Subject: 750 W servo motor for our lifting axes

Hello,

We build vertical lifting axes for a large maker of packaging machines. For these we need an AC servo motor with a holding brake and an absolute encoder, 30,000 a year. Our customer reopens the price every year. We can pay 180 euros per motor delivered, and bearings and seals must be catalogue sizes that several makers sell.

The motor gives 2.4 N m continuously at 3000 rpm, 7.2 N m at peak, and runs up to 6000 rpm. Belt and coupling put 392 N across the shaft's tip and 147 N along it, either way. Under both loads the bearings should last 20,000 hours at 3000 rpm.

With the power off, the brake must hold 2.4 N m with no more than 1 degree of play at the shaft. It only holds; the drive does the stopping. It gets 24 V, give or take 10 %, and at most 0.5 A. The encoder should resolve 18 bits a turn and keep its count of turns while the machine is off.

It bolts to an 80 mm square servo face: pilot 70 h7, 3 mm high, four M6 screws on a 90 mm circle on the diagonals. The shaft is plain, 19 h6, and ends 40 mm in front of the mounting face. Behind that face we have 175 mm, and 65 mm above the shaft axis for the connections; the cables themselves may rise higher. Motors sit side by side at 90 mm centres. Please stay under 4.5 kg without cables. The cables leave toward the machine, and our fitters must be able to change them without opening the motor.

Our amplifier supplies 200 V three-phase, 5.2 A continuous and 15.6 A peak. For the encoder it has 5 V, a 3.6 V battery and an RS-485 port.

The hall is at 0 to 40 °C and the machines are hosed down: IP65, except where the shaft comes out.

Kind regards

## Design

**What the lifting axis asks**

2.4 N m × 314 rad/s is 754 W. The tip load sets the bearings. With their middles 7 and 124 mm behind the mounting face, the front one carries 392 × 164 / 117 = 549 N and the rear one 157 N. The brake must hold 2.4 N m even when its friction is poor. Motor, brake and encoder share 175 mm of length.

**Main choices**

| Question | Taken | Alternative | Why it loses |
|---|---|---|---|
| Body | sawn extrusion between two die castings | one deep die-cast tub | 1° of draft over 71.5 mm is 1.25 mm a side, half of the 2.5 mm wall |
| Stator | 12 teeth, each wound alone | closed ring, needle-wound | a 3 mm way for the needle takes 1.5 mm of each coil's 4 mm; copper loss rises about 1.6 times |
| Brake's place | ahead of the rear bearing | behind it | the code disc would hang about 60 mm behind the bearing, not 20, and share its room with brake dust |
| Brake's force | coil springs | permanent magnet | no play, but it needs a magnet ring and releases only within a voltage band |
| Encoder | reflective glass disc | magnet and angle chip | 18 usable bits are hard to reach, close to a brake coil |

The bearing boss reaches 9.4 mm into the brake's magnet body, which saves that length. The motor ends 157 mm behind the mounting face.

**Torque from a 75 mm bore**

The stator is 74.9 mm outside, 47 mm inside and 45 mm long. The rotor is 46 mm over its wrap, so the gap is 0.5 mm. Rated torque asks 2.4 / (2π × 0.023² × 0.045) = 16 kPa of the gap, modest enough to run without a fan.

Each tooth has 38 turns of 0.75 mm wire, with four coils in series to a phase. I estimate 2.4 N m at 4.9 A and 7.3 N m at 15.6 A. Hot copper loses 3 × 4.9² × 0.74 Ω × 1.37 = 73 W. At 6000 rpm the motor generates 0.49 / √3 × 628 = 178 V between phases, below the amplifier's 200 V.

Twelve teeth and eight poles cog 24 times a turn, every 15°. Two magnet rows offset by 7.5° cancel the main part of that. The poles lie 3.75° off the core's keyway, so one core turned end for end makes the second row.

At 6000 rpm a 5.9 g magnet pulls with about 49 N on some 309 mm² of adhesive, 0.16 MPa. A glass-fibre wrap backs it up.

**Shaft and bearings**

The 6204 in front locates the shaft. Its outer ring sits between a lip and a retaining ring, its inner ring between a collar and a circlip. The 6202 behind floats under a 112 N wave spring. When the load pulls outward, the front bearing sees 0.56 × 549 + 1.85 × 259 = 787 N. With a rating of 12.8 kN that gives (12,800 / 787)³ million turns, 24,000 h at 3000 rpm. A slimmer 6004, at 9.4 kN, reaches only about 10,000 h.

Bending peaks at 24 MPa in the run-out groove behind the front seat. Even if the notch triples that, 72 MPa is far below the some 250 MPa that C45 bears in rotating bending. Keys carry the torque to the cores and the brake hub. Adhesive takes up the play, because a press fit would split sintered steel at its keyway.

**A brake that holds with poor friction**

Six springs of 47 N press the armature, the friction disc and a fixed plate together. Two faces at 23 mm hold 2 × 0.3 × 280 × 0.023 = 3.9 N m, and 2.6 N m if friction falls to 0.2.

The coil has 57 Ω and draws 0.42 A. Hot and at 21.6 V it gives 21.6 / 77 × 1060 = 297 ampere-turns. I estimate that pulling in takes 223 across the 0.15 mm gap.

Play comes from the spline, 0.12 mm at 16 mm radius, and from the armature's notches, 0.15 mm at 30 mm. Together that is 0.72°.

**Reading the angle**

A 40 mm disc with 512 lines and an absolute track faces one reader chip across 1.5 mm. A second chip, which the battery keeps alive, counts the turns of a magnet on the shaft's end. The board sits on three posts, and base and board each fit one way only. I estimate 78 to 92 °C at the board, so its parts need a 105 °C grade and its base is PPS.

**Closing the body**

Four M4 × 130 screws run from the rear through housing and frame, 8.3 mm into the flange. They lie inside the 80 mm square, so they don't stand out toward the next motor. The corner grooves clear a 10 mm M6 screw head by about 0.75 mm. O-rings of 1 mm cord are squeezed to 0.78 mm at both spigots, and a 1.5 mm foam gasket to 1 mm under the cover.

**Pieces and processes**

To serve the price, the castings are machined only on seats, joint faces and holes, and 30,000 a year pays for dies.

| Piece | Material | Process | What it asks of the shape |
|---|---|---|---|
| Front flange, rear housing | aluminium A380 | die-cast, turned | draft, cored lobes, 0.5 mm stock |
| Stator frame | aluminium 6063-T6 | extruded, sawn, bored | constant section with the screw holes in it |
| Laminations | M400-50A | stamped, stacked in the die | interlocks, 0.3 mm corners |
| End caps, bobbin, encoder cover | PBT-GF30 V0 | moulded | draft |
| Encoder base | PPS-GF40 | moulded | cored posts |
| Shaft | steel C45 | turned, milled, ground | run-out grooves |
| Rotor cores, brake hub | sintered steel | sintered, bore ground | constant section |
| Balance discs | brass C260 | stamped, reamed | ring of holes for putty |
| Magnet body | mild steel S235 | forged, turned | cup |
| Armature, brake plate | mild steel S235 | blanked, ground | flat |
| Friction disc | bakelite | hot-pressed, faced | draft in the spline |
| Spacers, code disc's hub | 11SMnPb30, 6061-T6 | turned | round |
| Brake springs | spring steel | coiled | closed ends |
| Gasket, nameplate | foam, PET | die-cut | flat |
| Connection and encoder boards | FR4 | etched, soldered | round |

Bearings, O-rings, screws, keys, magnets, code disc and connectors are bought.

**Three cables toward the machine**

Power, brake and encoder each have a screwed right-angle plug on the top face. The highest point, the brake plug's nut, is 57 mm above the axis. Inside, the leads have slack, so that the sockets can be fitted and the cover lifted. The earth contact has its own screw in the frame.

**Assembly and service**

1. Wind the teeth, close and weld the ring, solder on the connection board, bond the stator into the frame and pot it.
2. Fit the front bearing and rotor to the flange, then slide the frame over.
3. Fit the brake hub, turn the brake onto its spline in the open, and press on the rear bearing.
4. Slide on the rear housing, tighten the long screws, then screw the brake to the housing.
5. Fit the encoder, store its corrections on a test stand, and close the cover.

The encoder comes out from the rear without unsoldering.

**Check against the brief**

The model doesn't yet have the brake changes named below: it still has the 47 N springs, spacers not matched to armature and disc, and the coil without the extra turns.

| Target | Verdict |
|---|---|
| 2.4 / 7.2 N m within 5.2 / 15.6 A | to be tested; estimates 4.9 A, and 7.3 N m at 15.6 A. That is only 1 % in hand at peak, so a field calculation must first confirm it |
| 3000 rpm, up to 6000 | to be tested; 178 V at 6000 rpm without load. The winding's resistance and inductance take more, so the torque left there must be worked out |
| 392 N and 147 N on the shaft | met, 72 MPa at the notch against some 250 MPa |
| 20,000 h | met by rating, 24,000 h, or 21,000 h with the wave spring pressed 0.15 mm further; grease life to be tested |
| Brake 2.4 N m | to be tested; 3.9 N m at a friction of 0.3, but at 0.2 the 2.6 N m leave only 7 % for the springs' tolerance, and a load could drop. Before production the springs must rise to 55 N each, for 2 × 0.2 × 330 × 0.023 = 3.0 N m, and the spacers must be matched to armature and disc, so that the gap stays between 0.1 and 0.15 mm. Pulling in then takes at most about 223 × √(55 / 47) = 241 of the 297 ampere-turns; at the 0.2 mm that the tolerances now allow, it could take 241 × 0.2 / 0.15 = 321 |
| Play 1° | 0.72° nominal; to be tested with real splines |
| 24 V ±10 %, 0.5 A | missed by a hair: 0.46 A at 26.4 V and 20 °C, but 0.503 A in a start at 0 °C; release when hot and low to be tested. For production the coil needs about 50 more turns of the same wire: at some 60 Ω it draws 0.48 A in that cold start. A trial winding must show that they fit the bobbin and that the wire's tolerance takes no coil below 58 Ω, where it would draw 0.49 A |
| 18 bits, turns kept | to be tested; needs 512-fold interpolation |
| Amplifier's encoder port | supply and RS-485 provided for; to be tested. Which protocol does the port speak? |
| Flange and shaft | met: pilot 70 h7, 3 mm high, four 6.6 mm holes on 90 mm; plain shaft 19 h6, ending 40 mm in front of the mounting face |
| 175 mm behind, 65 mm above | met, 157 mm, and 57 mm to the top of the plugs |
| 90 mm centres | met, 80.2 mm with the nameplate |
| 4.5 kg | met, under 4.0 kg, with aluminium housings |
| Cables toward the machine, changed from outside | met, the plugs face forward and two outside screws free each |
| IP65 except at the shaft | to be tested |
| 0 to 40 °C | to be tested; winding estimated at 110 to 125 °C, class F insulation |
| Catalogue bearings and seals | met by the bearings (6204, 6202) and O-rings; missed by the flat gaskets of cover and connectors. May these stay, as the first is cut from sheet foam and the others come with their connectors? |
| 180 euros | not costed; served by the extrusion, castings, sintered parts and one core used twice. Suppliers' quotes for 30,000 a year must settle it before dies are ordered |

Weak spots that stay open:

- The winding has no temperature sensor, so the amplifier must guard it by current. Does yours do that?
- The brake's gap can't be adjusted. A worn disc must be replaced, and the gap at which that is due must be worked out.
- The encoder chips aren't in the model yet. Their pins and limits must be checked against their data sheets.
- The grooves leave no room for 12 mm washers under the M6 heads. Can your fitters do without? The tightening torque must then suit bare aluminium.

design.py (build123d, millimetres) builds the pieces and their assembly, and ends with product, the parts list, where each made piece names the folder of its shop programs. Its other words: bodies: what moves as one, the first standing still; joins: how the copies of a body hold; joints: a tree, each at 0 in the pose drawn; after: joints that move first; stops: copies that meet at the end of a range; springs: their two ends; cables: drawn only; order: each copy with the way it comes from, and how far; show: about six seconds of the product at work; yearly: how many are made in a year; spec: the ratings, loads, sizes and flows of such a product; drives: what moves each axis; tools: tool points with their payload; tolerances: datums, sizes and fits that matter, by piece. Part 1 of 3:

FILE: design.py
"""750 W AC servo motor with holding brake and absolute encoder, 80 mm flange.

Round pieces have Z along the shaft and Y toward the plugs. Stations (Z_...) count from the mounting face,
negative toward the encoder. Plug pieces have X along the shaft and Z up from their seat.
"""
from functools import cache
from math import acos, atan2, cos, degrees, hypot, radians, sin, tan

from build123d import *


# ---- Outside
SIDE = 80
LAND = 26  # half the flat between two corner grooves
GROOVE_R = 6
EDGE_R = 0.6
CORNER_R = 7.5
PILOT_D, PILOT_H = 70, 3  # 80 mm servo flange: pilot 70 h7, four M6 holes on a 90 circle
MOUNT_PCD, MOUNT_D = 90, 6.6
Z_TIP, Z_EAR, Z_FRAME, Z_SEAM, Z_BACK, Z_END = 40, -8, -12, -83.5, -132.5, -157
LABEL_L, LABEL_H, LABEL_T, Z_LABEL = 28, 25, 0.2, -27

# ---- Fits and allowances
SLIP, BOND, SPIGOT_PLAY, PILOT_PLAY = 0.03, 0.04, 0.06, 0.1  # on a diameter
LEAD_IN = 0.5
STOCK = 0.5  # left on cast faces that are machined
TAP_DRILL = {2: 1.6, 2.5: 2.05, 3: 2.5, 4: 3.3}
PITCH = {2: 0.4, 2.5: 0.45, 3: 0.5, 4: 0.7}
DRILL_POINT = 140

# ---- Spigots and tie screws
BORE_D, RAW_BORE_D = 75, 74.2
SPIGOT_L = 3.5
SEAL_CORD, SEAL_D, SEAL_W, SEAL_LEAD = 1, 76.5, 1.4, 0.3  # O-ring 75 x 1 in a recess at each end of the frame
TIE_PCD, TIE_ANGLE, TIE_HOLE, TIE_L = 83, 31, 4.4, 130
TIE_ANGLES = [TIE_ANGLE + 90 * k for k in range(4)]
LUG_ANGLES = [90 - a for a in TIE_ANGLES]  # the cover screws take the other four lobes
TIE_THREAD, WASHER_T = 9.4, 1.2
DOWEL_D, DOWEL_L, DOWEL_HOLE, DOWEL_DEPTH = 2, 8, 2.1, 5  # one at each end of the frame clocks flange and rear housing
DOWEL_AT = (15.5, -37.8)
STATOR_PIN_L, Z_STATOR_PIN = 4, -30  # under the nameplate; it runs in a tooth's groove and clocks the stator

# ---- Bearings
FRONT_BEARING = (20, 47, 14, 28.6)  # 6204: bore, outside, width, inner ring
REAR_BEARING = (15, 35, 11, 21.4)  # 6202
Z_FRONT_BEARING, Z_REAR_BEARING = -FRONT_BEARING[2], -129.5  # their rear faces
CLIP_D, CLIP_T, CLIP_GROOVE = 49.5, 1.75, 1.85  # DIN 472, 47 x 1.75
CIRCLIP_D, CIRCLIP_T, CIRCLIP_GROOVE = 19, 1.2, 1.3  # DIN 471, 20 x 1.2: ahead of the front bearing and behind the brake hub
FRONT_SEAT_D = FRONT_BEARING[1] + 0.02  # within H7; retaining compound keeps the outer ring from creeping
CREEP_CORD, CREEP_D, CREEP_W = 1.5, 37.5, 2  # O-ring 35 x 1.5: centres the floating outer ring when warm and keeps it from creeping
Z_CREEP = Z_REAR_BEARING + REAR_BEARING[2] / 2
WAVE_GAP, WAVE_T, WAVE_W, WAVES = 1.5, 0.5, 3.2, 3  # 2.5 high when free, 112 N a mm, 1140 MPa as fitted

# ---- Front flange
FLANGE_DRAFT, CORE_DRAFT = 1, 3
FRONT_BOSS_D, Z_FRONT_BOSS = 55, -17.5
POCKET_D, Z_POCKET, RIBS, RIB_T = 69, -3, 8, 2.5
RELIEF_D, RELIEF_H, FRONT_HOLE_D = 40, 1, 30  # the hole passes the circlip and the sleeve that backs the inner ring
LOBE_CORE_D, LOBE_CORE_L = 5, 9

# ---- Rear housing, from its rear face
HOUSING_L = Z_SEAM - Z_BACK
HOUSING_DRAFT, CAVITY_DRAFT = 0.75, 1.3
CAVITY_D, FLOOR_T = 72, 5
REAR_BOSS_D, REAR_BOSS_H, REAR_HOLE_D, SEAT_D = 42, 9.4, 24, 68.4
RING_D, RING_BORE, RING_H = 68, 64, 2.5  # centres the cover outside and the encoder inside
LOBE_PIN_D, LOBE_PIN_L, REAR_PIN_D = 6, 34, 5
LUG_PIN_L, LUG_THREAD = 35.5, 7.5
BACKING_W, BACKING_R, BACKING_H, SOCKET_THREAD = 3.2, 34.5, 47, 2.9  # rib that keeps a screw hole of the brake socket blind

# ---- Stator: 12 teeth, each a stack that the die interlocks
TEETH, SHEET_T, SHEETS = 12, 0.5, 90
STACK_L, Z_STACK = SHEETS * SHEET_T, -25
Z_STACK_END = Z_STACK - STACK_L
STATOR_BORE, YOKE_X, TOOTH_W, STATOR_PLAY = 47, 32.5, 6.2, 0.1
SHOE_W, SHOE_TIP_X, SHOE_ROOT_X = 9.6, 23.9, 24.7
TONGUE_AT, TONGUE_R, PUNCH_R = 35.2, 0.8, 0.3
WELD_R, WELD_SUNK, BACK_GROOVE_W, BACK_GROOVE_X = 1.5, 0.5, 2.1, 35.8  # each seam's bead lies in a groove below the rim
INTERLOCKS, INTERLOCK_D, INTERLOCK_H = [(25.2, 0), (34.7, -4.6), (34.7, 4.6)], 1, 0.25
PEG_X, PEG_D, PEG_L, PEG_HOLE = 33.2, 1.5, 2.5, 1.6  # the insulator's peg goes into the die's pilot hole
PAPER_T, PAPER_LAP, PART_GAP, MOULD_DRAFT = 0.25, 1.5, 0.05, 0.5  # the paper stands out of the stack and laps the insulators
COIL_X = (SHOE_ROOT_X + PAPER_T, YOKE_X - PAPER_T)
SADDLE_H, SADDLE_R = 2.5, 1
INNER_WALL, OUTER_WALL = (23.6, SHOE_ROOT_X, 12, 6), (YOKE_X, 34.3, 12.4, 8)  # from, to, width, height
# 38 turns a tooth in layers of 8, 8, 8, 8 and 6; the slot holds 40 at the thickest enamel, 0.83. Four coils a phase in star, 0.74 ohms.
# With warm magnets that gives 2.4 N m at 4.9 A and 7.3 N m at 15.6 A
WIRE_D, END_BUILD = 0.75, 4
TAIL_X, TAIL_Y, TAIL_SLOT, BOARD_PEG_D, BOARD_PEG_H = 32.9, 3, 0.8, 1.2, 1.2  # slots in the outer wall grip the tails, a peg on it locates the board
POTTING_H, GATE_SCAR = 7, 0.1
BOARD_T = 1.6
RING_BOARD_D, RING_BOARD_BORE, LEAD_PAD_R, LEAD_HOLE, TAIL_HOLE = 70, 36, 25.5, 1.4, 1.1
LEAD_WAY, LEAD_WAY_W, LEAD_WAY_R = 75, 5.5, 30  # the phase leads pass between two teeth and through a notch in the board
TAIL_ANGLE = degrees(atan2(TAIL_Y, TAIL_X))
LEAD_ANGLES = [a + TAIL_ANGLE for a in (0, -30, -60)]  # U, V, W
Z_RING_BOARD = Z_STACK_END - OUTER_WALL[3]

# ---- Rotor: two rows of eight crowned magnets
POLES, SKEW = 8, 7.5
CORE_D, CORE_BORE, CORE_L = 39.6, 24, STACK_L / 2
MAGNET_T, MAGNET_EDGE, MAGNET_ARC, WRAP_T = 3, 1.2, 40, 0.2
CORE_RIB_W, CORE_RIB_H = 1.5, 0.7
KEY_W, KEY_SUNK, KEY_ROOM = 4, 2.5, 1.8  # DIN 6885 A, 4 x 4
CORE_KEY_L, HUB_KEY_L = 36, 8
BALANCE_D, BALANCE_T, BALANCE_PCD, BALANCE_HOLES, BALANCE_HOLE = 44.5, 4, 34, 8, 3.5

# ---- Brake: spring-applied, 24 V
BRAKE_D, BRAKE_BORE, BODY_L = 68, 21, 28
COIL_IN_D, COIL_OUT_D, COIL_DEPTH, BOBBIN_T = 34, 52, 14, 1.1  # 1060 turns of 0.236 wire, 57 ohms, 56 % copper
AIR_GAP, ARMATURE_T, DISC_T, PLATE_T = 0.15, 4.8, 4, 4.8
DISC_D, PLATE_BORE, ARMATURE_BORE, NOTCH_PLAY = 54, 42, 22, 0.15
DISC_BOSS_D, DISC_BOSS_H, PLATE_FLAT = 40, 3.5, 29.5  # a flat of the plate passes the brake's leads
BRAKE_PCD, SPACER_D, SPACER_BORE = 60, 5, 3.2
SPACER_L = AIR_GAP + ARMATURE_T + DISC_T
SPACER_ANGLES, SPACER_THREAD = (30, 150, 270), 7.5
SPRINGS, SPRING_D, SPRING_WIRE, SPRING_COILS, SPRING_L, SPRING_FREE, SPRING_POCKET = 6, 4.6, 0.85, 11, 13, 18.1, 5  # 47 N each: 3.9 N m at a friction of 0.3, 2.6 at 0.2
FIXING_PCD, FIXING_ANGLES, FIXING_THREAD = 53, (90, 205, 335), 8.5  # unevenly spaced, so that the brake fits one way only
LEAD_SLOT_W, LEAD_SLOT_H = 5, 7
SPLINES, SPLINE_ROOT_R, SPLINE_TIP_R, SPLINE_W, SPLINE_FLANK, SPLINE_PLAY = 16, 15, 17, 3.2, 12, 0.06  # 0.72 degrees of play with the armature's notches
SPLINE_ROOM, SPLINE_LEAD = 0.3, 1
HUB_BORE, HUB_L, Z_HUB = 20, 10, -82.5
DISC_WAIST = (DISC_T + DISC_BOSS_H) / 2
Z_BODY = Z_BACK + FLOOR_T
Z_POLE = Z_BODY + BODY_L
Z_ARMATURE = Z_POLE + AIR_GAP
Z_DISC = Z_ARMATURE + ARMATURE_T
Z_PLATE = Z_DISC + DISC_T

# ---- Encoder, from the housing's rear face toward the rear
# One chip under the board lights the disc, reads its reflection and interpolates; it bears 0.5 mm of error in its gap and 0.4 mm sideways.
# Base and board each fit one way only, by unevenly spaced screws
BASE_T, BASE_HOLE_D, BASE_WALL_H = 2, 14, 15.2
BASE_PCD, BASE_ANGLES, BASE_BOSS_H = 49, (35, 145, 270), 3.6
POST_PCD, POST_ANGLES, POST_D, POST_H = 51, (90, 205, 335), 5, 14
BOARD_D, BOARD_HOLE = 58, 2.4
TRACK_R, CODE_D, CODE_BORE, CODE_T = 16.7, 40, 15, 1  # 512 lines and an absolute track
READER_H, READ_GAP, CODE_PLAY = 0.9, 1.5, 0.2  # the disc is centred by its track before the adhesive cures
STUB_D, STUB_L, STUB_FLAT, DISC_HUB_D, DISC_HUB_L = 8, 6, 0.5, 20, 9
TURN_MAGNET_D, TURN_MAGNET_T, MAGNET_POCKET = 10, 2, 10.1
DISC_HUB_AT, SET_SCREW_AT, SET_SCREW_L = 3, 3.2, 6
DISC_SEAT_H = POST_H - READER_H - READ_GAP - CODE_T - DISC_HUB_AT
HEADER_AT, HEADER, HEADER_PITCH = (3, -20), (4.1, 10.8, 4.3), 1.25  # JST GH, 6 poles, side entry: deep, wide, high

# ---- Shaft: each step's diameter and the station where it ends
BEARING_FIT = 0.01  # k5
SHAFT_D = 19  # h6
SHAFT_STEPS = [
    (SHAFT_D, PILOT_H),
    (FRONT_BEARING[0] + BEARING_FIT, Z_FRONT_BEARING),
    (27, Z_STACK + BALANCE_T),
    (CORE_BORE - SLIP, Z_STACK_END - BALANCE_T - 1),  # keyed and bonded, since a press fit would split sintered steel at its keyway
    (23, Z_HUB),
    (HUB_BORE - SLIP, Z_HUB - HUB_L - 3),  # likewise
    (19.3, Z_REAR_BEARING + REAR_BEARING[2]),
    (REAR_BEARING[0] + BEARING_FIT, Z_REAR_BEARING - 1),
    (12, Z_BACK - DISC_HUB_AT),
    (STUB_D - 0.01, Z_BACK - DISC_HUB_AT - STUB_L),
]
CENTRE_H = 3  # 60 degree centre hole in each end
UNDERCUT_W, UNDERCUT_H = 1, 0.25  # wheel run-out at each ground shoulder
CIRCLIP_STATIONS = (0, Z_HUB - HUB_L - CIRCLIP_GROOVE)  # rear flanks of the two grooves
KEYWAYS = [(CORE_BORE, (Z_STACK + Z_STACK_END) / 2, CORE_KEY_L), (HUB_BORE, Z_HUB - HUB_L / 2, HUB_KEY_L)]  # seat, middle, length
Z_SET_SCREW, FLAT_L = Z_BACK - DISC_HUB_AT - SET_SCREW_AT, 3.6

# ---- Encoder cover, from the housing's rear face toward the rear
COVER_L, COVER_FLANGE_T, COVER_WALL = Z_BACK - Z_END, 3.5, 2.5
COVER_OUT = [(37.5, 16.4), (32.6, 16.4), (29.6, 24.6)]  # corners of one eighth of its outline
COVER_IN = [(35, 13.9), (31.2, 13.9), (27.3, 22.7)]
REAR_SIDE = SIDE - 2 * HOUSING_L * tan(radians(HOUSING_DRAFT))
COVER_FLANGE = [(REAR_SIDE / 2, 17.2), (33.3, 17.2), (30, 24.7)]
FOAM_T, FOAM_GAP = 1.5, 1  # closed-cell gasket, free and fitted
PAD_X, PAD_START = (1, 23.5), 5.7  # the raised seat of the encoder socket
INSERT_D, INSERT_L = 3, 3

# ---- Plugs. at: station, across, height of the seat; base and hood: from, to, width; nut: from, ribs to, end, diameter, small end;
# sunk: the socket's own pair of screws; inner: the plug on the motor's leads, along and across
SOCKET_T, EAR_H, BASE_R = 3.2, 5.8, 2.8
GASKET_T, GASKET_GAP = 0.5, 0.4  # free and fitted
POWER = dict(at=(-72.5, 12, SIDE / 2), base=(-9, 8.5, 26), hood=(-5.5, 5.2, 17), top=16.5, edge=0.7, guard=8, axis=10.2, nut=(6.5, 12.3, 17.3, 13, 9), cable=6,
             screws=(5.5, -6), across=10.5, window=(-1, -1.5, 6.4, 12), pins=[(0, y) for y in (-4.5, -1.5, 1.5, 4.5)], sleeve=(10.5, 5), inner=(3.4, 9), earth=(0, 9.3))
BRAKE = dict(at=(-92, -5, SIDE / 2 - 0.5), base=(-5.5, 5.5, 18.4), hood=(-5, 4.5, 11), top=17, edge=0.6, axis=11.7, nut=(6, 12, 17, 11.5, 6.5), cable=4,
             screws=(2.7,), across=6.7, window=(-1, 0, 5, 7), pins=[(0, -1.5), (0, 1.5)], sleeve=(7, 4.5), inner=(2.6, 5), sunk=-2.5)
ENCODER = dict(at=(-146.5, -12.5, REAR_SIDE / 2), base=(-8.5, 7.4, 19.5), hood=(-5.5, 7, 13), top=14.5, edge=1.6, guard=EAR_H, axis=8.5, nut=(7.5, 12.5, 17, 12.5, 9.5), cable=7,
               screws=(5, -5), across=7, window=(-1, 2, 7, 5), pins=[(x, y) for x in (-1.5, 0, 1.5) for y in (-1.8, 0, 1.8)], sleeve=(11, 5.5))
EARTH_WELL, EARTH_THREAD, LUG_T, LOCK_WASHER_T = 5.8, 5.8, 0.5, 0.4  # the earth screw stands in a well of the power socket, under the plug
SOCKET_PILOT, INNER_PLUG_H, SUNK_SEAT = 1, 3.4, 1.6
TIE_W, TIE_T, TIE_TAIL = 2.5, 1, 42


def polar(r, angle):
    return r * cos(radians(angle)), r * sin(radians(angle))


def around(pcd, angles, z=0):
    return [(*polar(pcd / 2, a), z) for a in angles]


def lean(height, draft):
    return height * tan(radians(draft))


# ---------------------------------------------------------------- sketches
def outline(points, plane=Plane.XY, rounds=()):
    """A closed polygon; rounds lists (corner number, radius)."""
    with BuildSketch() as sketch:
        with BuildLine():
            Polyline(*points, close=True)
        make_face()
        for k, r in rounds:
            fillet(sketch.vertices().sort_by_distance((*points[k], 0))[0], r)
    face = sketch.face()
    return plane * (face if face.normal_at().Z > 0 else -face)


def turned(points, rounds=()):
    """Half a section through the axis, as (radius, z)."""
    return outline(points, Plane.XZ, rounds)


def band(r0, r1, z0, z1):
    return turned([(r0, z0), (r1, z0), (r1, z1), (r0, z1)])


def body_section(z, side=SIDE):
    """The square with its four corner grooves, which leave room for the mounting screws and their key."""
    less = (SIDE - side) / 2
    with BuildSketch(Plane.XY.offset(z)) as sketch:
        Rectangle(side, side)
        with GridLocations(2 * (LAND - less) + SIDE / 2, 2 * (LAND - less) + SIDE / 2, 2, 2):
            RectangleRounded(SIDE / 2, SIDE / 2, GROOVE_R + less, mode=Mode.SUBTRACT)
        fillet([v for v in sketch.vertices() if max(abs(v.X), abs(v.Y)) > side / 2 - 0.01], 2 * EDGE_R - less)
    return sketch.sketch


def cross(corners, z, r=1):
    """The cover's outline: four flat lobes, four bulges between them and eight scallops for the screws. corners: those of one eighth."""
    quarter = [*corners, *[(y, x) for x, y in reversed(corners)]]
    points = [polar(hypot(x, y), degrees(atan2(y, x)) + turn) for turn in range(0, 360, 90) for x, y in quarter]
    return outline(points, Plane.XY.offset(z), [(k, r) for k in range(len(points))])


def prism(sketch, height, draft):
    """An extrusion along z whose walls lean in by the draft; height is negative downward."""
    face = sketch.faces()[0]
    solid = Solid.extrude(face, (0, 0, height))
    return solid.draft([f for f in solid.faces() if abs(f.normal_at().Z) < 1e-6], Plane(face.center(), z_dir=(0, 0, height)), draft)


def pin(d, depth, draft):
    """A tapered round from z = 0; depth is negative downward."""
    with BuildPart() as part:
        revolve(turned([(0, 0), (d / 2, 0), (d / 2 - lean(abs(depth), draft), depth), (0, depth)]), Axis.Z)
    return part.part


def drilled_depth(size, thread):
    return thread + 1.6 * PITCH[size]


def tapped(size, thread):
    """A blind tapped hole from z = 0 downward, with its drill's run-out and point."""
    r, depth = TAP_DRILL[size] / 2, drilled_depth(size, thread)
    with BuildPart() as part:
        revolve(turned([(0, 0), (size / 2, 0), (size / 2, -thread), (r, -thread), (r, -depth), (0, -depth - r / tan(radians(DRILL_POINT / 2)))]), Axis.Z)
    return part.part


def drilled(d, depth):
    """A blind hole from z = 0 downward, with its drill's point."""
    with BuildPart() as part:
        revolve(turned([(0, 0), (d / 2, 0), (d / 2, -depth), (0, -depth - d / 2 / tan(radians(DRILL_POINT / 2)))]), Axis.Z)
    return part.part


def seat(plug, origin=0):
    """The plane of a socket's seat on a piece whose origin lies at that station: X along the shaft, Z up."""
    station, across, height = plug["at"]
    return Plane((across, height, station - origin), x_dir=(0, 0, 1), z_dir=(0, 1, 0))


def plug_screws(plug):
    return [(x, way * plug["across"]) for x in plug["screws"] for way in (-1, 1)]


def sunk_screws(plug):
    return [(plug["sunk"], way * plug["across"]) for way in (-1, 1) if "sunk" in plug]


FLIP = Rotation(0, 180, 0)


# ---------------------------------------------------------------- housings
@cache
def flange_casting():
    rear, bore = Z_FRAME - STOCK, FRONT_BEARING[1] / 2 - 0.3
    spigot_end = Z_FRAME - SPIGOT_L
    with BuildPart() as part:
        with BuildSketch(Plane.XY.offset(Z_EAR), mode=Mode.PRIVATE) as plate:
            RectangleRounded(SIDE, SIDE, CORNER_R)
        add(prism(plate.sketch, STOCK - Z_EAR, FLANGE_DRAFT))
        add(prism(body_section(Z_EAR), rear - Z_EAR, FLANGE_DRAFT))
        with Locations((0, 0, STOCK)):
            add(pin(PILOT_D + 2 * STOCK + 0.2, PILOT_H, CORE_DRAFT))
        with Locations((0, 0, rear)):
            add(pin(BORE_D + 2 * STOCK + 0.2, spigot_end - rear, CORE_DRAFT))
        # pocket between bearing boss and spigot, with ribs
        revolve(turned([(0, Z_FRONT_BOSS), (POCKET_D / 2, Z_FRONT_BOSS), (POCKET_D / 2 - lean(Z_POCKET - Z_FRONT_BOSS, CORE_DRAFT), Z_POCKET), (0, Z_POCKET)], [(2, 1.5)]), Axis.Z, mode=Mode.SUBTRACT)
        foot = FRONT_BOSS_D / 2 + lean(Z_POCKET - Z_FRONT_BOSS, CORE_DRAFT)
        revolve(turned([(0, Z_FRONT_BOSS), (FRONT_BOSS_D / 2, Z_FRONT_BOSS), (foot, Z_POCKET), (foot + 2, Z_POCKET), (foot + 2, Z_POCKET + 1), (0, Z_POCKET + 1)], [(2, 1.5)]), Axis.Z)
        with BuildSketch(Plane.XY.offset(Z_POCKET + 0.5), mode=Mode.PRIVATE) as rib:
            with Locations(((FRONT_BOSS_D + POCKET_D) / 4, 0)):
                Rectangle((POCKET_D - FRONT_BOSS_D) / 2 + 2, RIB_T + 1)
        with PolarLocations(0, RIBS):
            add(prism(rib.sketch, Z_FRAME - Z_POCKET + 1, CORE_DRAFT))
        # cored bearing seat and its relief
        floor = bore - lean(-Z_FRONT_BOSS, 1.6)
        revolve(turned([(0, Z_FRONT_BOSS), (bore, Z_FRONT_BOSS), (floor, -STOCK), (RELIEF_D / 2 - STOCK, -STOCK), (RELIEF_D / 2 - 2 * STOCK, RELIEF_H - STOCK), (0, RELIEF_H - STOCK)], [(2, 0.8)]), Axis.Z, mode=Mode.SUBTRACT)
        with Locations(*around(MOUNT_PCD, range(45, 360, 90), STOCK)):
            add(pin(MOUNT_D - 0.3, Z_EAR - STOCK, CORE_DRAFT), mode=Mode.SUBTRACT)
        with Locations(*around(TIE_PCD, TIE_ANGLES, rear)):
            add(pin(TAP_DRILL[4] - 0.1, 6, CORE_DRAFT), mode=Mode.SUBTRACT)
        with Locations(*around(TIE_PCD, LUG_ANGLES, rear)):
            add(pin(LOBE_CORE_D, LOBE_CORE_L, CORE_DRAFT), mode=Mode.SUBTRACT)
    return part.part


def spigot_profile(face, way):
    """Radius and z from a spigot's end to its shoulder; way is the side of the shoulder on which it stands."""
    r, end = (BORE_D - SPIGOT_PLAY) / 2, face + way * SPIGOT_L
    return [(r - LEAD_IN, end), (r, end - way * LEAD_IN), (r, face)]


def make_front_flange():
    bore, pilot, c = FRONT_SEAT_D / 2, PILOT_D / 2, LEAD_IN
    with BuildPart() as part:
        add(flange_casting())
        revolve(turned([(0, PILOT_H), (pilot - c, PILOT_H), (pilot, PILOT_H - c), (pilot, 0), (SIDE, 0), (SIDE, 5), (0, 5)]), Axis.Z, mode=Mode.SUBTRACT)
        revolve(turned([*spigot_profile(Z_FRAME, -1), (SIDE, Z_FRAME), (SIDE, Z_FRAME - SPIGOT_L)]), Axis.Z, mode=Mode.SUBTRACT)
        revolve(turned([(0, Z_FRONT_BOSS), (bore + c, Z_FRONT_BOSS), (bore, Z_FRONT_BOSS + c), (bore, 0), (RELIEF_D / 2, 0), (RELIEF_D / 2, RELIEF_H),
                        (FRONT_HOLE_D / 2, RELIEF_H), (FRONT_HOLE_D / 2, PILOT_H), (0, PILOT_H)]), Axis.Z, mode=Mode.SUBTRACT)
        revolve(band(0, CLIP_D / 2, Z_FRONT_BEARING - CLIP_GROOVE, Z_FRONT_BEARING), Axis.Z, mode=Mode.SUBTRACT)
        with Locations(*around(MOUNT_PCD, range(45, 360, 90))):
            Hole(MOUNT_D / 2, -Z_EAR)
        with Locations(*[Location(p) * FLIP for p in around(TIE_PCD, TIE_ANGLES, Z_FRAME)]):
            add(tapped(4, TIE_THREAD), mode=Mode.SUBTRACT)
        with Locations(Location((*DOWEL_AT, Z_FRAME)) * FLIP):
            add(drilled(DOWEL_HOLE, DOWEL_DEPTH), mode=Mode.SUBTRACT)
    return part.part


def frame_section():
    with BuildSketch() as sketch:
        add(body_section(0))
        Circle(RAW_BORE_D / 2, mode=Mode.SUBTRACT)
        with Locations(*around(TIE_PCD, TIE_ANGLES)):
            Circle(TIE_HOLE / 2, mode=Mode.SUBTRACT)
    return sketch.sketch


FRAME_L = Z_FRAME - Z_SEAM
FRAME_STOP = Z_STACK_END - Z_SEAM  # the stator's shoulder, from the frame's rear face
FRAME_REGISTER = SPIGOT_L + 1


def make_stator_frame():
    r, raw, seal, c = BORE_D / 2, RAW_BORE_D / 2, SEAL_D / 2, SEAL_LEAD
    x, y, along, across = POWER["window"]
    with BuildPart() as part:
        extrude(frame_section(), FRAME_L)
        revolve(turned([(0, 0), (seal + c, 0), (seal, c), (seal, SEAL_W), (r + c, SEAL_W), (r, SEAL_W + c), (r, FRAME_REGISTER), (raw, FRAME_REGISTER + 1.2), (raw, FRAME_STOP), (r, FRAME_STOP),
                        (r, FRAME_L - SEAL_W - c), (r + c, FRAME_L - SEAL_W), (seal, FRAME_L - SEAL_W), (seal, FRAME_L - c), (seal + c, FRAME_L), (0, FRAME_L)]), Axis.Z, mode=Mode.SUBTRACT)
        # window for the leads
        top = seat(POWER, Z_SEAM)
        with BuildSketch(top):
            with Locations((x, y)):
                RectangleRounded(along, across, 2.1)
        extrude(amount=-10, mode=Mode.SUBTRACT)
        with Locations(top):
            with Locations(POWER["earth"]):
                add(tapped(2.5, EARTH_THREAD), mode=Mode.SUBTRACT)
            with Locations(*[p for p in plug_screws(POWER) if p[1] < 0]):
                Hole(2 / 2, 5)
            with Locations(*[p for p in plug_screws(POWER) if p[1] > 0]):
                add(tapped(2, SOCKET_THREAD), mode=Mode.SUBTRACT)
        with Locations((*DOWEL_AT, FRAME_L), Location(DOWEL_AT) * FLIP):
            add(drilled(DOWEL_D, DOWEL_DEPTH), mode=Mode.SUBTRACT)
        with Locations(Plane((-SIDE / 2, 0, Z_STATOR_PIN - Z_SEAM), z_dir=(-1, 0, 0))):
            Hole(DOWEL_D / 2, STATOR_PIN_L)
    return part.part


@cache
def housing_casting():
    front, mouth, floor, top = HOUSING_L + STOCK, HOUSING_L + SPIGOT_L, FLOOR_T + STOCK, FLOOR_T + REAR_BOSS_H
    boss, bore, lip = REAR_BOSS_D / 2 + 0.3, REAR_BEARING[1] / 2 - 0.3, Z_REAR_BEARING - WAVE_GAP - Z_BACK + STOCK
    with BuildPart() as part:
        add(prism(body_section(front), -front - STOCK, HOUSING_DRAFT))
        with Locations((0, 0, front)):
            add(pin(BORE_D + 2 * STOCK + 0.2, mouth - front, CORE_DRAFT))
        # room for the brake round the bearing boss
        revolve(turned([(0, mouth), (CAVITY_D / 2, mouth), (CAVITY_D / 2 - lean(mouth - floor, CAVITY_DRAFT), floor), (boss + lean(top - floor, CORE_DRAFT), floor),
                        (boss, top), (bore, top), (bore - lean(top - lip, 2.5), lip), (0, lip)], [(2, 1), (3, 0.8), (6, 0.8)]), Axis.Z, mode=Mode.SUBTRACT)
        revolve(turned([(RING_BORE / 2 - STOCK - 0.1, -STOCK), (RING_D / 2 + STOCK + 0.1, -STOCK), (RING_D / 2 + STOCK - 0.1, -RING_H), (RING_BORE / 2 - STOCK + 0.1, -RING_H)]), Axis.Z)
        x, w = BRAKE["at"][1] + BRAKE["across"], BACKING_W / 2
        add(prism(outline([(x - w, BACKING_R), (x + w, BACKING_R), (x + w, CAVITY_D / 2 + 1), (x - w, CAVITY_D / 2 + 1)], Plane.XY.offset(BACKING_H)), FLOOR_T - BACKING_H, -CAVITY_DRAFT))
        # all eight lobes are cored from the front; four meet a pin from the rear and pass the tie screws
        for angles, length in ((TIE_ANGLES, LOBE_PIN_L), (LUG_ANGLES, LUG_PIN_L)):
            with Locations(*around(TIE_PCD, angles, front)):
                add(pin(LOBE_PIN_D, -length, CAVITY_DRAFT), mode=Mode.SUBTRACT)
        with Locations(*around(TIE_PCD, LUG_ANGLES, -STOCK)):
            add(pin(TAP_DRILL[3], LUG_THREAD + STOCK, CORE_DRAFT), mode=Mode.SUBTRACT)
        with Locations(*around(TIE_PCD, TIE_ANGLES, -STOCK)):
            add(pin(REAR_PIN_D, front + STOCK - LOBE_PIN_L, 1.2), mode=Mode.SUBTRACT)
    return part.part


def make_rear_housing():
    bore, c, top = REAR_BEARING[1] / 2, LEAD_IN, FLOOR_T + REAR_BOSS_H
    lip, ring, inner = Z_REAR_BEARING - WAVE_GAP - Z_BACK, RING_D / 2, RING_BORE / 2
    x, y, along, across = BRAKE["window"]
    with BuildPart() as part:
        add(housing_casting())
        revolve(turned([*spigot_profile(HOUSING_L, 1), (SIDE, HOUSING_L), (SIDE, HOUSING_L + SPIGOT_L)]), Axis.Z, mode=Mode.SUBTRACT)
        revolve(turned([(0, top), (bore + c, top), (bore, top - c), (bore, lip), (REAR_HOLE_D / 2, lip), (REAR_HOLE_D / 2, 0), (0, 0)]), Axis.Z, mode=Mode.SUBTRACT)
        revolve(band(0, CREEP_D / 2, Z_CREEP - Z_BACK - CREEP_W / 2, Z_CREEP - Z_BACK + CREEP_W / 2), Axis.Z, mode=Mode.SUBTRACT)
        with Locations((*DOWEL_AT, HOUSING_L)):
            add(drilled(DOWEL_HOLE, DOWEL_DEPTH), mode=Mode.SUBTRACT)
        revolve(band((REAR_BOSS_D - PILOT_PLAY) / 2, SEAT_D / 2, FLOOR_T, HOUSING_L), Axis.Z, mode=Mode.SUBTRACT)
        revolve(turned([(0, 0), (inner, 0), (inner, c - RING_H), (inner + c, -RING_H), (ring - c, -RING_H), (ring, c - RING_H), (ring, 0), (SIDE, 0), (SIDE, -5), (0, -5)]), Axis.Z, mode=Mode.SUBTRACT)
        with Locations(*[Location(p) * FLIP for p in around(TIE_PCD, LUG_ANGLES)]):
            add(tapped(3, LUG_THREAD), mode=Mode.SUBTRACT)
        with Locations(*[Location(p) * FLIP for p in around(FIXING_PCD, FIXING_ANGLES)]):
            CounterSinkHole(4.5 / 2, 9.2 / 2, FLOOR_T, 90)
        with Locations(*[Location(p) * FLIP for p in around(BASE_PCD, BASE_ANGLES)]):
            Hole(3 / 2, FLOOR_T)
        # level seat, window and screw holes of the brake socket
        top_plane = seat(BRAKE, Z_BACK)
        with BuildSketch(top_plane):
            RectangleRounded(BRAKE["base"][1] - BRAKE["base"][0] + 1, BRAKE["base"][2] + 1, 2.1)
        extrude(amount=1, mode=Mode.SUBTRACT)
        with BuildSketch(top_plane):
            with Locations((x, y)):
                RectangleRounded(along, across, 2.1)
        extrude(amount=-7, mode=Mode.SUBTRACT)
        with Locations(top_plane):
            with Locations(*plug_screws(BRAKE), *sunk_screws(BRAKE)):
                add(tapped(2, SOCKET_THREAD), mode=Mode.SUBTRACT)
    return part.part


COVER_SEAT = Plane(FLIP * seat(ENCODER, Z_BACK).location)
COVER_LUGS = [180 - a for a in LUG_ANGLES]


def cover_room():
    """The cover's inside."""
    return prism(cross(COVER_IN, 0), COVER_L - COVER_WALL, MOULD_DRAFT)


def pad_section(z, less):
    (x0, x1), top = PAD_X, REAR_SIDE / 2
    return outline([(x0 + less, 26), (x1 - less, 26), (x1 - less, top), (x0 + less, top)], Plane.XY.offset(z), [(2, 1), (3, 1)])


def pad_pocket():
    """Cores out the corner under the socket's seat, outside the gasket."""
    return prism(outline([(17.5, 33.6), (21.5, 32), (21.5, 35.3), (17.5, 35.3)], Plane.XY.offset(PAD_START), [(k, 0.6) for k in range(4)]), COVER_L - COVER_WALL - PAD_START, MOULD_DRAFT)


def socket_holes():
    """Window and insert holes in the cover's seat."""
    x, y, along, across = ENCODER["window"]
    with BuildPart() as part:
        with BuildSketch(COVER_SEAT):
            with Locations((x, y)):
                RectangleRounded(along, across, 1)
        extrude(amount=-7.5, taper=1)
        with Locations(COVER_SEAT):
            with Locations(*plug_screws(ENCODER)):
                Cylinder(INSERT_D / 2, INSERT_L + 0.2, align=(Align.CENTER, Align.CENTER, Align.MAX))
    return part.part


@cache
def cover_shell():
    reach, land = REAR_SIDE / 2, LAND - (SIDE - REAR_SIDE) / 2
    with BuildPart() as part:
        extrude(cross(COVER_FLANGE, FOAM_GAP), COVER_FLANGE_T - FOAM_GAP)
        # four lugs, whose feet bear on the housing and set the gasket's squeeze
        with PolarLocations(0, 4):
            add(extrude(outline([(30, 12), (reach, 12), (reach, land), (28, land)], Plane.XY.offset(FOAM_GAP), [(2, EDGE_R)]), COVER_FLANGE_T - FOAM_GAP, mode=Mode.PRIVATE))
            add(extrude(outline([(33.6, 17.6), (reach, 17.6), (reach, land), (30.2, land)], rounds=[(2, EDGE_R)]), FOAM_GAP, mode=Mode.PRIVATE))
        add(prism(cross(COVER_OUT, COVER_FLANGE_T, 1.5), COVER_L - COVER_FLANGE_T, MOULD_DRAFT))
        # the socket's seat starts behind the head of a tie screw
        loft([pad_section(PAD_START, 0), pad_section(COVER_L, lean(COVER_L - PAD_START, MOULD_DRAFT))], ruled=True)
        extrude(pad_section(COVER_FLANGE_T, 0) & cross(COVER_FLANGE, COVER_FLANGE_T), PAD_START - COVER_FLANGE_T, dir=(0, 0, 1))
        with Locations(*around(TIE_PCD, COVER_LUGS, COVER_FLANGE_T)):
            Hole(3.4 / 2, COVER_FLANGE_T)
    return part.part


def make_encoder_cover():
    with BuildPart() as part:
        add(cover_shell())
        add([cover_room(), pad_pocket(), socket_holes()], mode=Mode.SUBTRACT)
    return part.part


def make_cover_gasket():
    with BuildPart() as part:
        extrude(cross(COVER_FLANGE, 0), FOAM_T)
        extrude(cross(COVER_IN, 0), FOAM_T, mode=Mode.SUBTRACT)
    return part.part


def make_nameplate():
    with BuildPart() as part:
        with BuildSketch():
            RectangleRounded(LABEL_L, LABEL_H, 1)
        extrude(amount=LABEL_T)
    return part.part


# ---------------------------------------------------------------- stator
HALF_PITCH = 180 / TEETH


def slot_edge(x):
    """How far a tooth's slot paper reaches sideways at x."""
    return lean(x, HALF_PITCH) - PART_GAP


def coil_edge(x):
    return slot_edge(x) - PAPER_T / cos(radians(HALF_PITCH))


def sheet_section():
    outer, inner = (BORE_D - STATOR_PLAY) / 2, STATOR_BORE / 2
    side = [(inner - 1, SHOE_W / 2), (SHOE_TIP_X, SHOE_W / 2), (SHOE_ROOT_X, TOOTH_W / 2), (YOKE_X, TOOTH_W / 2), (YOKE_X, lean(YOKE_X, HALF_PITCH)), polar(outer + 3, HALF_PITCH)]
    with BuildSketch() as sheet:
        add(outline(side + [(x, -y) for x, y in reversed(side)]))
        Circle(outer, mode=Mode.INTERSECT)
        Circle(inner, mode=Mode.SUBTRACT)
        with Locations(*[polar(outer + WELD_R - WELD_SUNK, way * HALF_PITCH) for way in (-1, 1)]):
            Circle(WELD_R, mode=Mode.SUBTRACT)
        with Locations((BACK_GROOVE_X, 0)):
            Rectangle(5, BACK_GROOVE_W, align=(Align.MIN, Align.CENTER), mode=Mode.SUBTRACT)
        fillet(sheet.vertices(), PUNCH_R)
        with Locations(polar(TONGUE_AT, HALF_PITCH)):
            Circle(TONGUE_R)
        with Locations(polar(TONGUE_AT, -HALF_PITCH)):
            Circle(TONGUE_R + 0.04, mode=Mode.SUBTRACT)
        with Locations((PEG_X, 0)):
            Circle(PEG_HOLE / 2, mode=Mode.SUBTRACT)
    return sheet.sketch


def make_lamination():
    """Three half-sheared pegs press into the pits of the next sheet."""
    with BuildPart() as part:
        extrude(sheet_section(), SHEET_T)
        for z, mode in ((SHEET_T, Mode.ADD), (0, Mode.SUBTRACT)):
            with Locations(*[(*p, z) for p in INTERLOCKS]):
                Cylinder(INTERLOCK_D / 2, INTERLOCK_H, align=(Align.CENTER, Align.CENTER, Align.MIN), mode=mode)
    return part.part


def make_end_lamination():
    """Pierced in place of the pegs, so that one stack parts from the next."""
    with BuildPart() as part:
        extrude(sheet_section(), SHEET_T)
        with Locations(*INTERLOCKS):
            Hole(INTERLOCK_D / 2)
    return part.part


def make_slot_paper():
    """Lines one side of a tooth in one length, and is folded shut over the coil, which parts it from the next phase."""
    (near, far), flank = COIL_X, TOOTH_W / 2
    with BuildPart() as part:
        extrude(outline([(SHOE_ROOT_X, flank), (YOKE_X, flank), (YOKE_X, slot_edge(YOKE_X)), (SHOE_ROOT_X, slot_edge(SHOE_ROOT_X))], rounds=[(1, PUNCH_R)]), STACK_L / 2 + PAPER_LAP, both=True)
        extrude(outline([(near, flank + PAPER_T), (far, flank + PAPER_T), (far, coil_edge(far)), (near, coil_edge(near))]), STACK_L, both=True, mode=Mode.SUBTRACT)
    return part.part


def wall_section(x0, x1, width):
    return outline([(x0, -width / 2), (x1, -width / 2), (x1, width / 2), (x0, width / 2)])


def make_insulator():
    """End cap of a tooth: a saddle for the turns between two walls."""
    flank, top = TOOTH_W / 2, OUTER_WALL[3]
    with BuildPart() as part:
        extrude(outline([(-flank, 0), (flank, 0), (flank, SADDLE_H), (-flank, SADDLE_H)], Plane.YZ.offset(SHOE_ROOT_X - 0.5), [(2, SADDLE_R), (3, SADDLE_R)]), YOKE_X - SHOE_ROOT_X + 1)
        for *wall, height in (INNER_WALL, OUTER_WALL):
            add(prism(wall_section(*wall), height, MOULD_DRAFT))
        with BuildSketch(Plane.XY.offset(SADDLE_H), mode=Mode.PRIVATE) as slots:
            with Locations(*[(YOKE_X, y) for y in (-TAIL_Y, TAIL_Y)]):
                RectangleRounded(2 * TAIL_SLOT, TAIL_SLOT, TAIL_SLOT / 4)
        add([prism(slot, top - SADDLE_H, -MOULD_DRAFT) for slot in slots.sketch.faces()], mode=Mode.SUBTRACT)
        with Locations((PEG_X, 0, 0)):
            add(pin(PEG_D, -PEG_L, 2))
        with Locations((PEG_X, 0, top)):
            add(pin(BOARD_PEG_D, BOARD_PEG_H, 5))
    return part.part


def coil_turn(x, half_width):
    """A turn round the tooth in the plane at x."""
    build = min(half_width - TOOTH_W / 2 - PAPER_T, END_BUILD)
    with BuildSketch(Plane.YZ.offset(x)) as sketch:
        RectangleRounded(2 * half_width, STACK_L + 2 * (SADDLE_H + build), SADDLE_R + build)
    return sketch.sketch


@cache
def coil_outside():
    with BuildPart() as part:
        loft([coil_turn(x, coil_edge(x)) for x in COIL_X], ruled=True)
    return part.part


def make_stator_coil():
    (near, far), start = COIL_X, -STACK_L / 2 - SADDLE_H - 1
    with BuildPart() as part:
        add(coil_outside())
        extrude(coil_turn(near, TOOTH_W / 2 + PAPER_T), far - near, mode=Mode.SUBTRACT)
        with Locations(*[(TAIL_X, y, start) for y in (-TAIL_Y, TAIL_Y)]):  # start and end
            Cylinder(WIRE_D / 2, OUTER_WALL[3] + BOARD_T - SADDLE_H, align=(Align.CENTER, Align.CENTER, Align.MAX))
            Box(2, 0.6, 0.6, align=(Align.MAX, Align.CENTER, Align.MAX))
    return part.part


def make_potting():
    """Fills the room round the coil ends and the mouths of the slots, and leaves the bore bare."""
    (near, far), half = COIL_X, STACK_L / 2
    end, bore = half + POTTING_H, STATOR_BORE / 2 + 0.5
    mouth = [(SHOE_TIP_X, SHOE_W / 2), (SHOE_ROOT_X, SHOE_W / 2), (SHOE_ROOT_X, lean(SHOE_ROOT_X, HALF_PITCH))]
    other = [polar(hypot(x, y), 2 * HALF_PITCH - degrees(atan2(y, x))) for x, y in mouth[1::-1]]
    with BuildPart() as part:
        revolve([band(bore, BORE_D / 2, half, end), band(bore, RAW_BORE_D / 2, -end, -half)], Axis.Z)
        with PolarLocations(0, TEETH):
            add(extrude(outline(mouth + other), half, both=True, mode=Mode.PRIVATE))
        with BuildPart(mode=Mode.PRIVATE) as tooth:
            add(coil_outside())
            extrude(outline([(x, way * (slot_edge(x) + 2 * PART_GAP)) for x, way in ((SHOE_ROOT_X, -1), (YOKE_X, -1), (YOKE_X, 1), (SHOE_ROOT_X, 1))]), half + PAPER_LAP, both=True)
            extrude(wall_section(far, OUTER_WALL[1] + GATE_SCAR, OUTER_WALL[2]), end + 1, both=True)
            for z, way in ((half, 1), (-half, -1)):
                extrude(Plane.XY.offset(z) * wall_section(bore - 2, near, INNER_WALL[2]), way * INNER_WALL[3])
        with PolarLocations(0, TEETH):
            add(tooth.part, mode=Mode.SUBTRACT)
        # a plug in the potting fixture keeps the way of the leads free
        revolve(Rot(0, 0, LEAD_WAY - 14) * band(YOKE_X - 0.4, SIDE / 2, -end, -half - PAPER_LAP - 0.5), Axis.Z, 28, mode=Mode.SUBTRACT)
    return part.part


def tail_holes():
    return [polar(hypot(TAIL_X, TAIL_Y), 2 * HALF_PITCH * k + way * TAIL_ANGLE) for k in range(TEETH) for way in (1, -1)]


def make_connection_board():
    with BuildPart() as part:
        with BuildSketch():
            Circle(RING_BOARD_D / 2)
            Circle(RING_BOARD_BORE / 2, mode=Mode.SUBTRACT)
            with Locations(*tail_holes()):
                Circle(TAIL_HOLE / 2, mode=Mode.SUBTRACT)
            with Locations(*[polar(LEAD_PAD_R, 180 - a) for a in LEAD_ANGLES]):
                Circle(LEAD_HOLE / 2, mode=Mode.SUBTRACT)
            with PolarLocations(PEG_X, TEETH):
                Circle(PEG_HOLE / 2, mode=Mode.SUBTRACT)
            with PolarLocations(LEAD_WAY_R + LEAD_WAY_W, 1, 180 - LEAD_WAY):
                SlotOverall(2 * LEAD_WAY_W, LEAD_WAY_W, mode=Mode.SUBTRACT)
        extrude(amount=BOARD_T)
    return part.part


# ---------------------------------------------------------------- rotor
GROUND_STEPS = (0, 1, 3, 5, 7, 9)
COLLAR = 2  # the largest step


def shaft_steps():
    """Each step as radius, front station, rear station."""
    ends = [Z_TIP] + [z for _, z in SHAFT_STEPS]
    return [(d / 2, front, rear) for (d, rear), front in zip(SHAFT_STEPS, ends)]


def undercuts():
    """Root radius and rear station of each run-out groove."""
    return [(r - UNDERCUT_H, rear if k < COLLAR else front - UNDERCUT_W) for k, (r, front, rear) in enumerate(shaft_steps()) if k in GROUND_STEPS[1:]]


def step_chamfer(k):
    return 0.3 if k in (1, 3, 5) else LEAD_IN


def make_shaft():
    mouth, end = lean(CENTRE_H, 30), SHAFT_STEPS[-1][1]
    points = [(0, Z_TIP - CENTRE_H), (mouth, Z_TIP)]
    for k, (r, front, rear) in enumerate(shaft_steps()):
        c = step_chamfer(k)
        points += [(r - c, front), (r, front - c)] if k <= COLLAR else [(r, front)]
        points += [(r, rear + c), (r - c, rear)] if k >= COLLAR else [(r, rear)]
    with BuildPart() as part:
        revolve(turned(points + [(mouth, end), (0, end + CENTRE_H)]), Axis.Z)
        for r, z in undercuts():
            revolve(band(r, 20, z, z + UNDERCUT_W), Axis.Z, mode=Mode.SUBTRACT)
        for z in CIRCLIP_STATIONS:
            revolve(band(CIRCLIP_D / 2, 20, z, z + CIRCLIP_GROOVE), Axis.Z, mode=Mode.SUBTRACT)
        for d, z, length in KEYWAYS:
            with BuildSketch(Plane.YZ.offset(d / 2 - KEY_SUNK)):
                with Locations((0, z)):
                    SlotOverall(length, KEY_W, rotation=90)
            extrude(amount=2 * KEY_SUNK, mode=Mode.SUBTRACT)
        with Locations((STUB_D - STUB_FLAT, 0, Z_SET_SCREW)):
            Box(STUB_D, STUB_D, FLAT_L, mode=Mode.SUBTRACT)  # flat for the set screw
    return part.part


def keyed_bore(d):
    with BuildSketch() as sketch:
        Circle(d / 2)
        with Locations((d / 2 + KEY_ROOM - KEY_W / 2, 0)):
            RectangleRounded(KEY_W, KEY_W + SLIP, 0.25)
    return sketch.sketch


def bore_lead_ins(d, length):
    """Both mouths of a sintered bore, at 30 degrees to the face."""
    r, c = d / 2, LEAD_IN
    return [turned([(0, z), (r + c, z), (r - c, z + way * 2 * lean(c, 30)), (0, z + way * 2 * lean(c, 30))]) for z, way in ((0, 1), (length, -1))]


def core_section():
    """The poles lie half the skew off the keyway, so that a core turned end for end gives the second row."""
    with BuildSketch() as sketch:
        Circle(CORE_D / 2)
        with PolarLocations(CORE_D / 2, POLES, SKEW / 2 + 180 / POLES):
            RectangleRounded(2 * CORE_RIB_H, CORE_RIB_W, 0.3)
    return sketch.sketch


def make_rotor_core():
    with BuildPart() as part:
        extrude(core_section(), CORE_L)
        extrude(keyed_bore(CORE_BORE), CORE_L, mode=Mode.SUBTRACT)
        revolve(bore_lead_ins(CORE_BORE, CORE_L), Axis.Z, mode=Mode.SUBTRACT)
    return part.part


def make_magnet():
    r, a = (CORE_D + BOND) / 2, MAGNET_ARC / 2
    with BuildPart() as part:
        with BuildSketch():
            with BuildLine():
                ThreePointArc(polar(r, -a), (r, 0), polar(r, a))
                Line(polar(r, a), polar(r + MAGNET_EDGE, a))
                ThreePointArc(polar(r + MAGNET_EDGE, a), (CORE_D / 2 + MAGNET_T, 0), polar(r + MAGNET_EDGE, -a))
                Line(polar(r + MAGNET_EDGE, -a), polar(r, -a))
            make_face()
        extrude(amount=CORE_L - 0.2)
    return part.part


def tube(outer, bore, length):
    with BuildPart() as part:
        revolve(band(bore / 2, outer / 2, 0, length), Axis.Z)
    return part.part


def make_magnet_wrap():
    return tube(CORE_D + 2 * (MAGNET_T + WRAP_T), CORE_D + 2 * MAGNET_T, STACK_L - 1)


def make_balance_disc():
    with BuildPart() as part:
        add(tube(BALANCE_D, CORE_BORE, BALANCE_T))
        with PolarLocations(BALANCE_PCD / 2, BALANCE_HOLES):
            Hole(BALANCE_HOLE / 2)
    return part.part


def make_balance_putty():
    with BuildPart() as part:
        Cylinder(BALANCE_HOLE / 2, BALANCE_T - 1, align=(Align.CENTER, Align.CENTER, Align.MIN))
    return part.part


def key(length):
    with BuildPart() as part:
        with BuildSketch(Plane.YZ):
            SlotOverall(length, KEY_W, rotation=90)
        extrude(amount=KEY_W)
        chamfer(part.edges().group_by(Axis.X)[-1], 0.25)
    return part.part


def make_core_key():
    return key(CORE_KEY_L)


def make_hub_key():
    return key(HUB_KEY_L)


def bearing_ring(sizes, outer):
    bore, d, width, inner = sizes
    r0, r1 = (inner / 2 + 0.1, d / 2) if outer else (bore / 2, inner / 2)
    with BuildPart() as part:
        revolve(turned([(r0, 0), (r1, 0), (r1, width), (r0, width)], [(k, 0.6) for k in ((1, 2) if outer else (0, 3))]), Axis.Z)
        with Locations((0, 0, width / 2)):
            Torus(inner / 2, 1.3 if outer else 1.2, mode=Mode.SUBTRACT if outer else Mode.ADD)
        if outer:
            for z in (0, width - 0.3):
                revolve(band(r0, r1 - (r1 - r0) / 3, z, z + 0.3), Axis.Z, mode=Mode.SUBTRACT)  # the seals lie below the rings' faces
    return part.part


def make_front_bearing_outer():
    return bearing_ring(FRONT_BEARING, True)


def make_front_bearing_inner():
    return bearing_ring(FRONT_BEARING, False)


def make_rear_bearing_outer():
    return bearing_ring(REAR_BEARING, True)


def make_rear_bearing_inner():
    return bearing_ring(REAR_BEARING, False)


def make_retaining_ring():
    r = CLIP_D / 2
    with BuildPart() as part:
        with BuildSketch():
            Circle(r)
            with Locations((0, 1)):
                Circle(r - 3.4, mode=Mode.SUBTRACT)
            with Locations(*[polar(r - 3.4, a) for a in (72, 108)]):
                Circle(3)
                Circle(1.25, mode=Mode.SUBTRACT)
            with Locations((0, r)):
                Rectangle(8, r, mode=Mode.SUBTRACT)
        extrude(amount=CLIP_T)
    return part.part

def make_circlip():
    r = CIRCLIP_D / 2
    with BuildPart() as part:
        with BuildSketch():
            with Locations((0, -0.6)):
                Circle(r + 2)
            with Locations(*[polar(r + 2, a) for a in (76, 104)]):
                Circle(2.1)
                Circle(1, mode=Mode.SUBTRACT)
            Circle(r, mode=Mode.SUBTRACT)
            with Locations((0, r)):
                Rectangle(2, r, mode=Mode.SUBTRACT)
        extrude(amount=CIRCLIP_T)
    return part.part


def make_wave_spring():
    middle, outer = (WAVE_GAP - WAVE_T) / 2, REAR_BEARING[1] / 2 - 0.3
    with BuildPart() as part:
        for start in (0, 180):
            rims = [Edge.make_spline([Vector(*polar(r, a), middle + (middle + 0.15) * cos(radians(WAVES * a))) for a in range(start, start + 181, 6)]) for r in (outer - WAVE_W, outer)]
            add(Solid.extrude(Face.make_surface_from_curves(*rims), (0, 0, WAVE_T)))
    return part.part


def o_ring(inside, outside, cord):
    with BuildPart() as part:
        Torus((inside + outside) / 4, cord / 2)
    return part.part


def make_o_ring():
    return o_ring(BORE_D, SEAL_D, SEAL_CORD)


def make_bearing_o_ring():
    return o_ring(REAR_BEARING[1], CREEP_D, CREEP_CORD)


# ---------------------------------------------------------------- brake
BODY_RECESS = REAR_BOSS_H + 0.5


def magnet_body_profile():
    bore, pilot, rim, c, floor = BRAKE_BORE / 2, REAR_BOSS_D / 2, BRAKE_D / 2, LEAD_IN, BODY_L - COIL_DEPTH
    return turned([(bore, BODY_RECESS), (pilot, BODY_RECESS), (pilot, c), (pilot + c, 0), (rim - c, 0), (rim, c), (rim, BODY_L), (COIL_OUT_D / 2, BODY_L),
                   (COIL_OUT_D / 2, floor), (COIL_IN_D / 2, floor), (COIL_IN_D / 2, BODY_L), (bore, BODY_L)])


def make_magnet_body():
    with BuildPart() as part:
        revolve(magnet_body_profile(), Axis.Z)
        with Locations(*around(BRAKE_PCD, range(0, 360, 360 // SPRINGS), BODY_L)):
            Hole(SPRING_POCKET / 2, SPRING_L - AIR_GAP)
        with Locations(*around(BRAKE_PCD, SPACER_ANGLES, BODY_L)):
            add(tapped(3, SPACER_THREAD), mode=Mode.SUBTRACT)
        with Locations(*[Location(p) * FLIP for p in around(FIXING_PCD, FIXING_ANGLES)]):
            add(tapped(4, FIXING_THREAD), mode=Mode.SUBTRACT)
        with Locations((0, BRAKE_PCD / 2, BODY_L)):
            Box(LEAD_SLOT_W, BRAKE_D - COIL_OUT_D - 4, 2 * LEAD_SLOT_H, mode=Mode.SUBTRACT)
    return part.part


BOBBIN_L, BOBBIN_IN, BOBBIN_OUT = COIL_DEPTH - 0.5, COIL_IN_D / 2 + 0.15, COIL_OUT_D / 2 - 0.2


def make_bobbin():
    barrel, t, draft = BOBBIN_IN + BOBBIN_T, BOBBIN_T, lean(BOBBIN_L / 2, 1)
    cheek = lean(BOBBIN_OUT - barrel, 2)
    with BuildPart() as part:
        revolve(turned([(BOBBIN_IN + draft, 0), (BOBBIN_OUT, 0), (BOBBIN_OUT, t - cheek), (barrel, t), (barrel, BOBBIN_L - t), (BOBBIN_OUT, BOBBIN_L - t + cheek),
                        (BOBBIN_OUT, BOBBIN_L), (BOBBIN_IN + draft, BOBBIN_L), (BOBBIN_IN, BOBBIN_L / 2)]), Axis.Z)
    return part.part


def make_brake_coil():
    return tube(2 * BOBBIN_OUT - 0.4, 2 * (BOBBIN_IN + BOBBIN_T), BOBBIN_L - 2 * BOBBIN_T)


def make_brake_spring():
    return tube(SPRING_D, SPRING_D - 2 * SPRING_WIRE, SPRING_L)


def make_spacer():
    return tube(SPACER_D, SPACER_BORE, SPACER_L)


def make_armature():
    with BuildPart() as part:
        with BuildSketch() as plate:
            Circle(BRAKE_D / 2 - 0.5)
            with PolarLocations(BRAKE_PCD / 2 + SPACER_D, 3, SPACER_ANGLES[0]):
                SlotCenterToCenter(2 * SPACER_D, SPACER_D + NOTCH_PLAY, mode=Mode.SUBTRACT)  # the spacers guide it and take the torque
            fillet([v for v in plate.vertices() if hypot(v.X, v.Y) > BRAKE_PCD / 2 + 2], 1)
            Circle(ARMATURE_BORE / 2, mode=Mode.SUBTRACT)
        extrude(amount=ARMATURE_T)
    return part.part


def spline_section(play=0.0, room=0.0):
    root, tip = SPLINE_ROOT_R - 1, SPLINE_TIP_R + room
    half = lambda x: SPLINE_W / 2 + play - lean(x - SPLINE_ROOT_R, SPLINE_FLANK)
    with BuildSketch() as sketch:
        Circle(SPLINE_ROOT_R + room)
        with PolarLocations(0, SPLINES):
            add(outline([(root, -half(root)), (tip, -half(tip)), (tip, half(tip)), (root, half(root))]))
        fillet(sketch.vertices(), 0.3)
    return sketch.sketch


def make_friction_disc():
    """The boss lengthens the spline, whose teeth begin with a lead-in and have draft both ways from the middle."""
    top, boss, root, tip = DISC_T + DISC_BOSS_H, DISC_BOSS_D / 2, SPLINE_ROOT_R + SPLINE_ROOM, SPLINE_TIP_R + SPLINE_ROOM
    with BuildPart() as part:
        revolve(turned([(0, 0), (DISC_D / 2, 0), (DISC_D / 2, DISC_T), (boss, DISC_T), (boss - lean(DISC_BOSS_H, 2), top), (0, top)]), Axis.Z)
        for way in (1, -1):
            add(prism(Plane.XY.offset(DISC_WAIST) * spline_section(SPLINE_PLAY, SPLINE_ROOM), way * DISC_WAIST, -MOULD_DRAFT), mode=Mode.SUBTRACT)
        revolve(turned([(0, top), (tip + 0.3, top), (root - 0.3, top - SPLINE_LEAD), (0, top - SPLINE_LEAD)]), Axis.Z, mode=Mode.SUBTRACT)
    return part.part


def make_brake_hub():
    """Both ends of its teeth have a lead-in, which ends in a land for the punch."""
    root, land, outside = SPLINE_ROOT_R + 0.3, SPLINE_TIP_R - 0.3, SPLINE_TIP_R + 1
    with BuildPart() as part:
        extrude(spline_section(), HUB_L)
        extrude(keyed_bore(HUB_BORE), HUB_L, mode=Mode.SUBTRACT)
        revolve(bore_lead_ins(HUB_BORE, HUB_L), Axis.Z, mode=Mode.SUBTRACT)
        revolve([turned([(root, z), (outside, z), (outside, z + way * SPLINE_LEAD), (land, z + way * SPLINE_LEAD)]) for z, way in ((0, 1), (HUB_L, -1))], Axis.Z, mode=Mode.SUBTRACT)
    return part.part


def make_fixed_plate():
    with BuildPart() as part:
        with BuildSketch() as plate:
            Circle(BRAKE_D / 2)
            with PolarLocations(PLATE_FLAT, 3, 90):
                Rectangle(BRAKE_D, BRAKE_D, align=(Align.MIN, Align.CENTER), mode=Mode.SUBTRACT)
            fillet(plate.vertices(), 5)
            Circle(PLATE_BORE / 2, mode=Mode.SUBTRACT)
        extrude(amount=PLATE_T)
        with Locations(*around(BRAKE_PCD, SPACER_ANGLES, PLATE_T)):
            Hole(3.4 / 2)
    return part.part
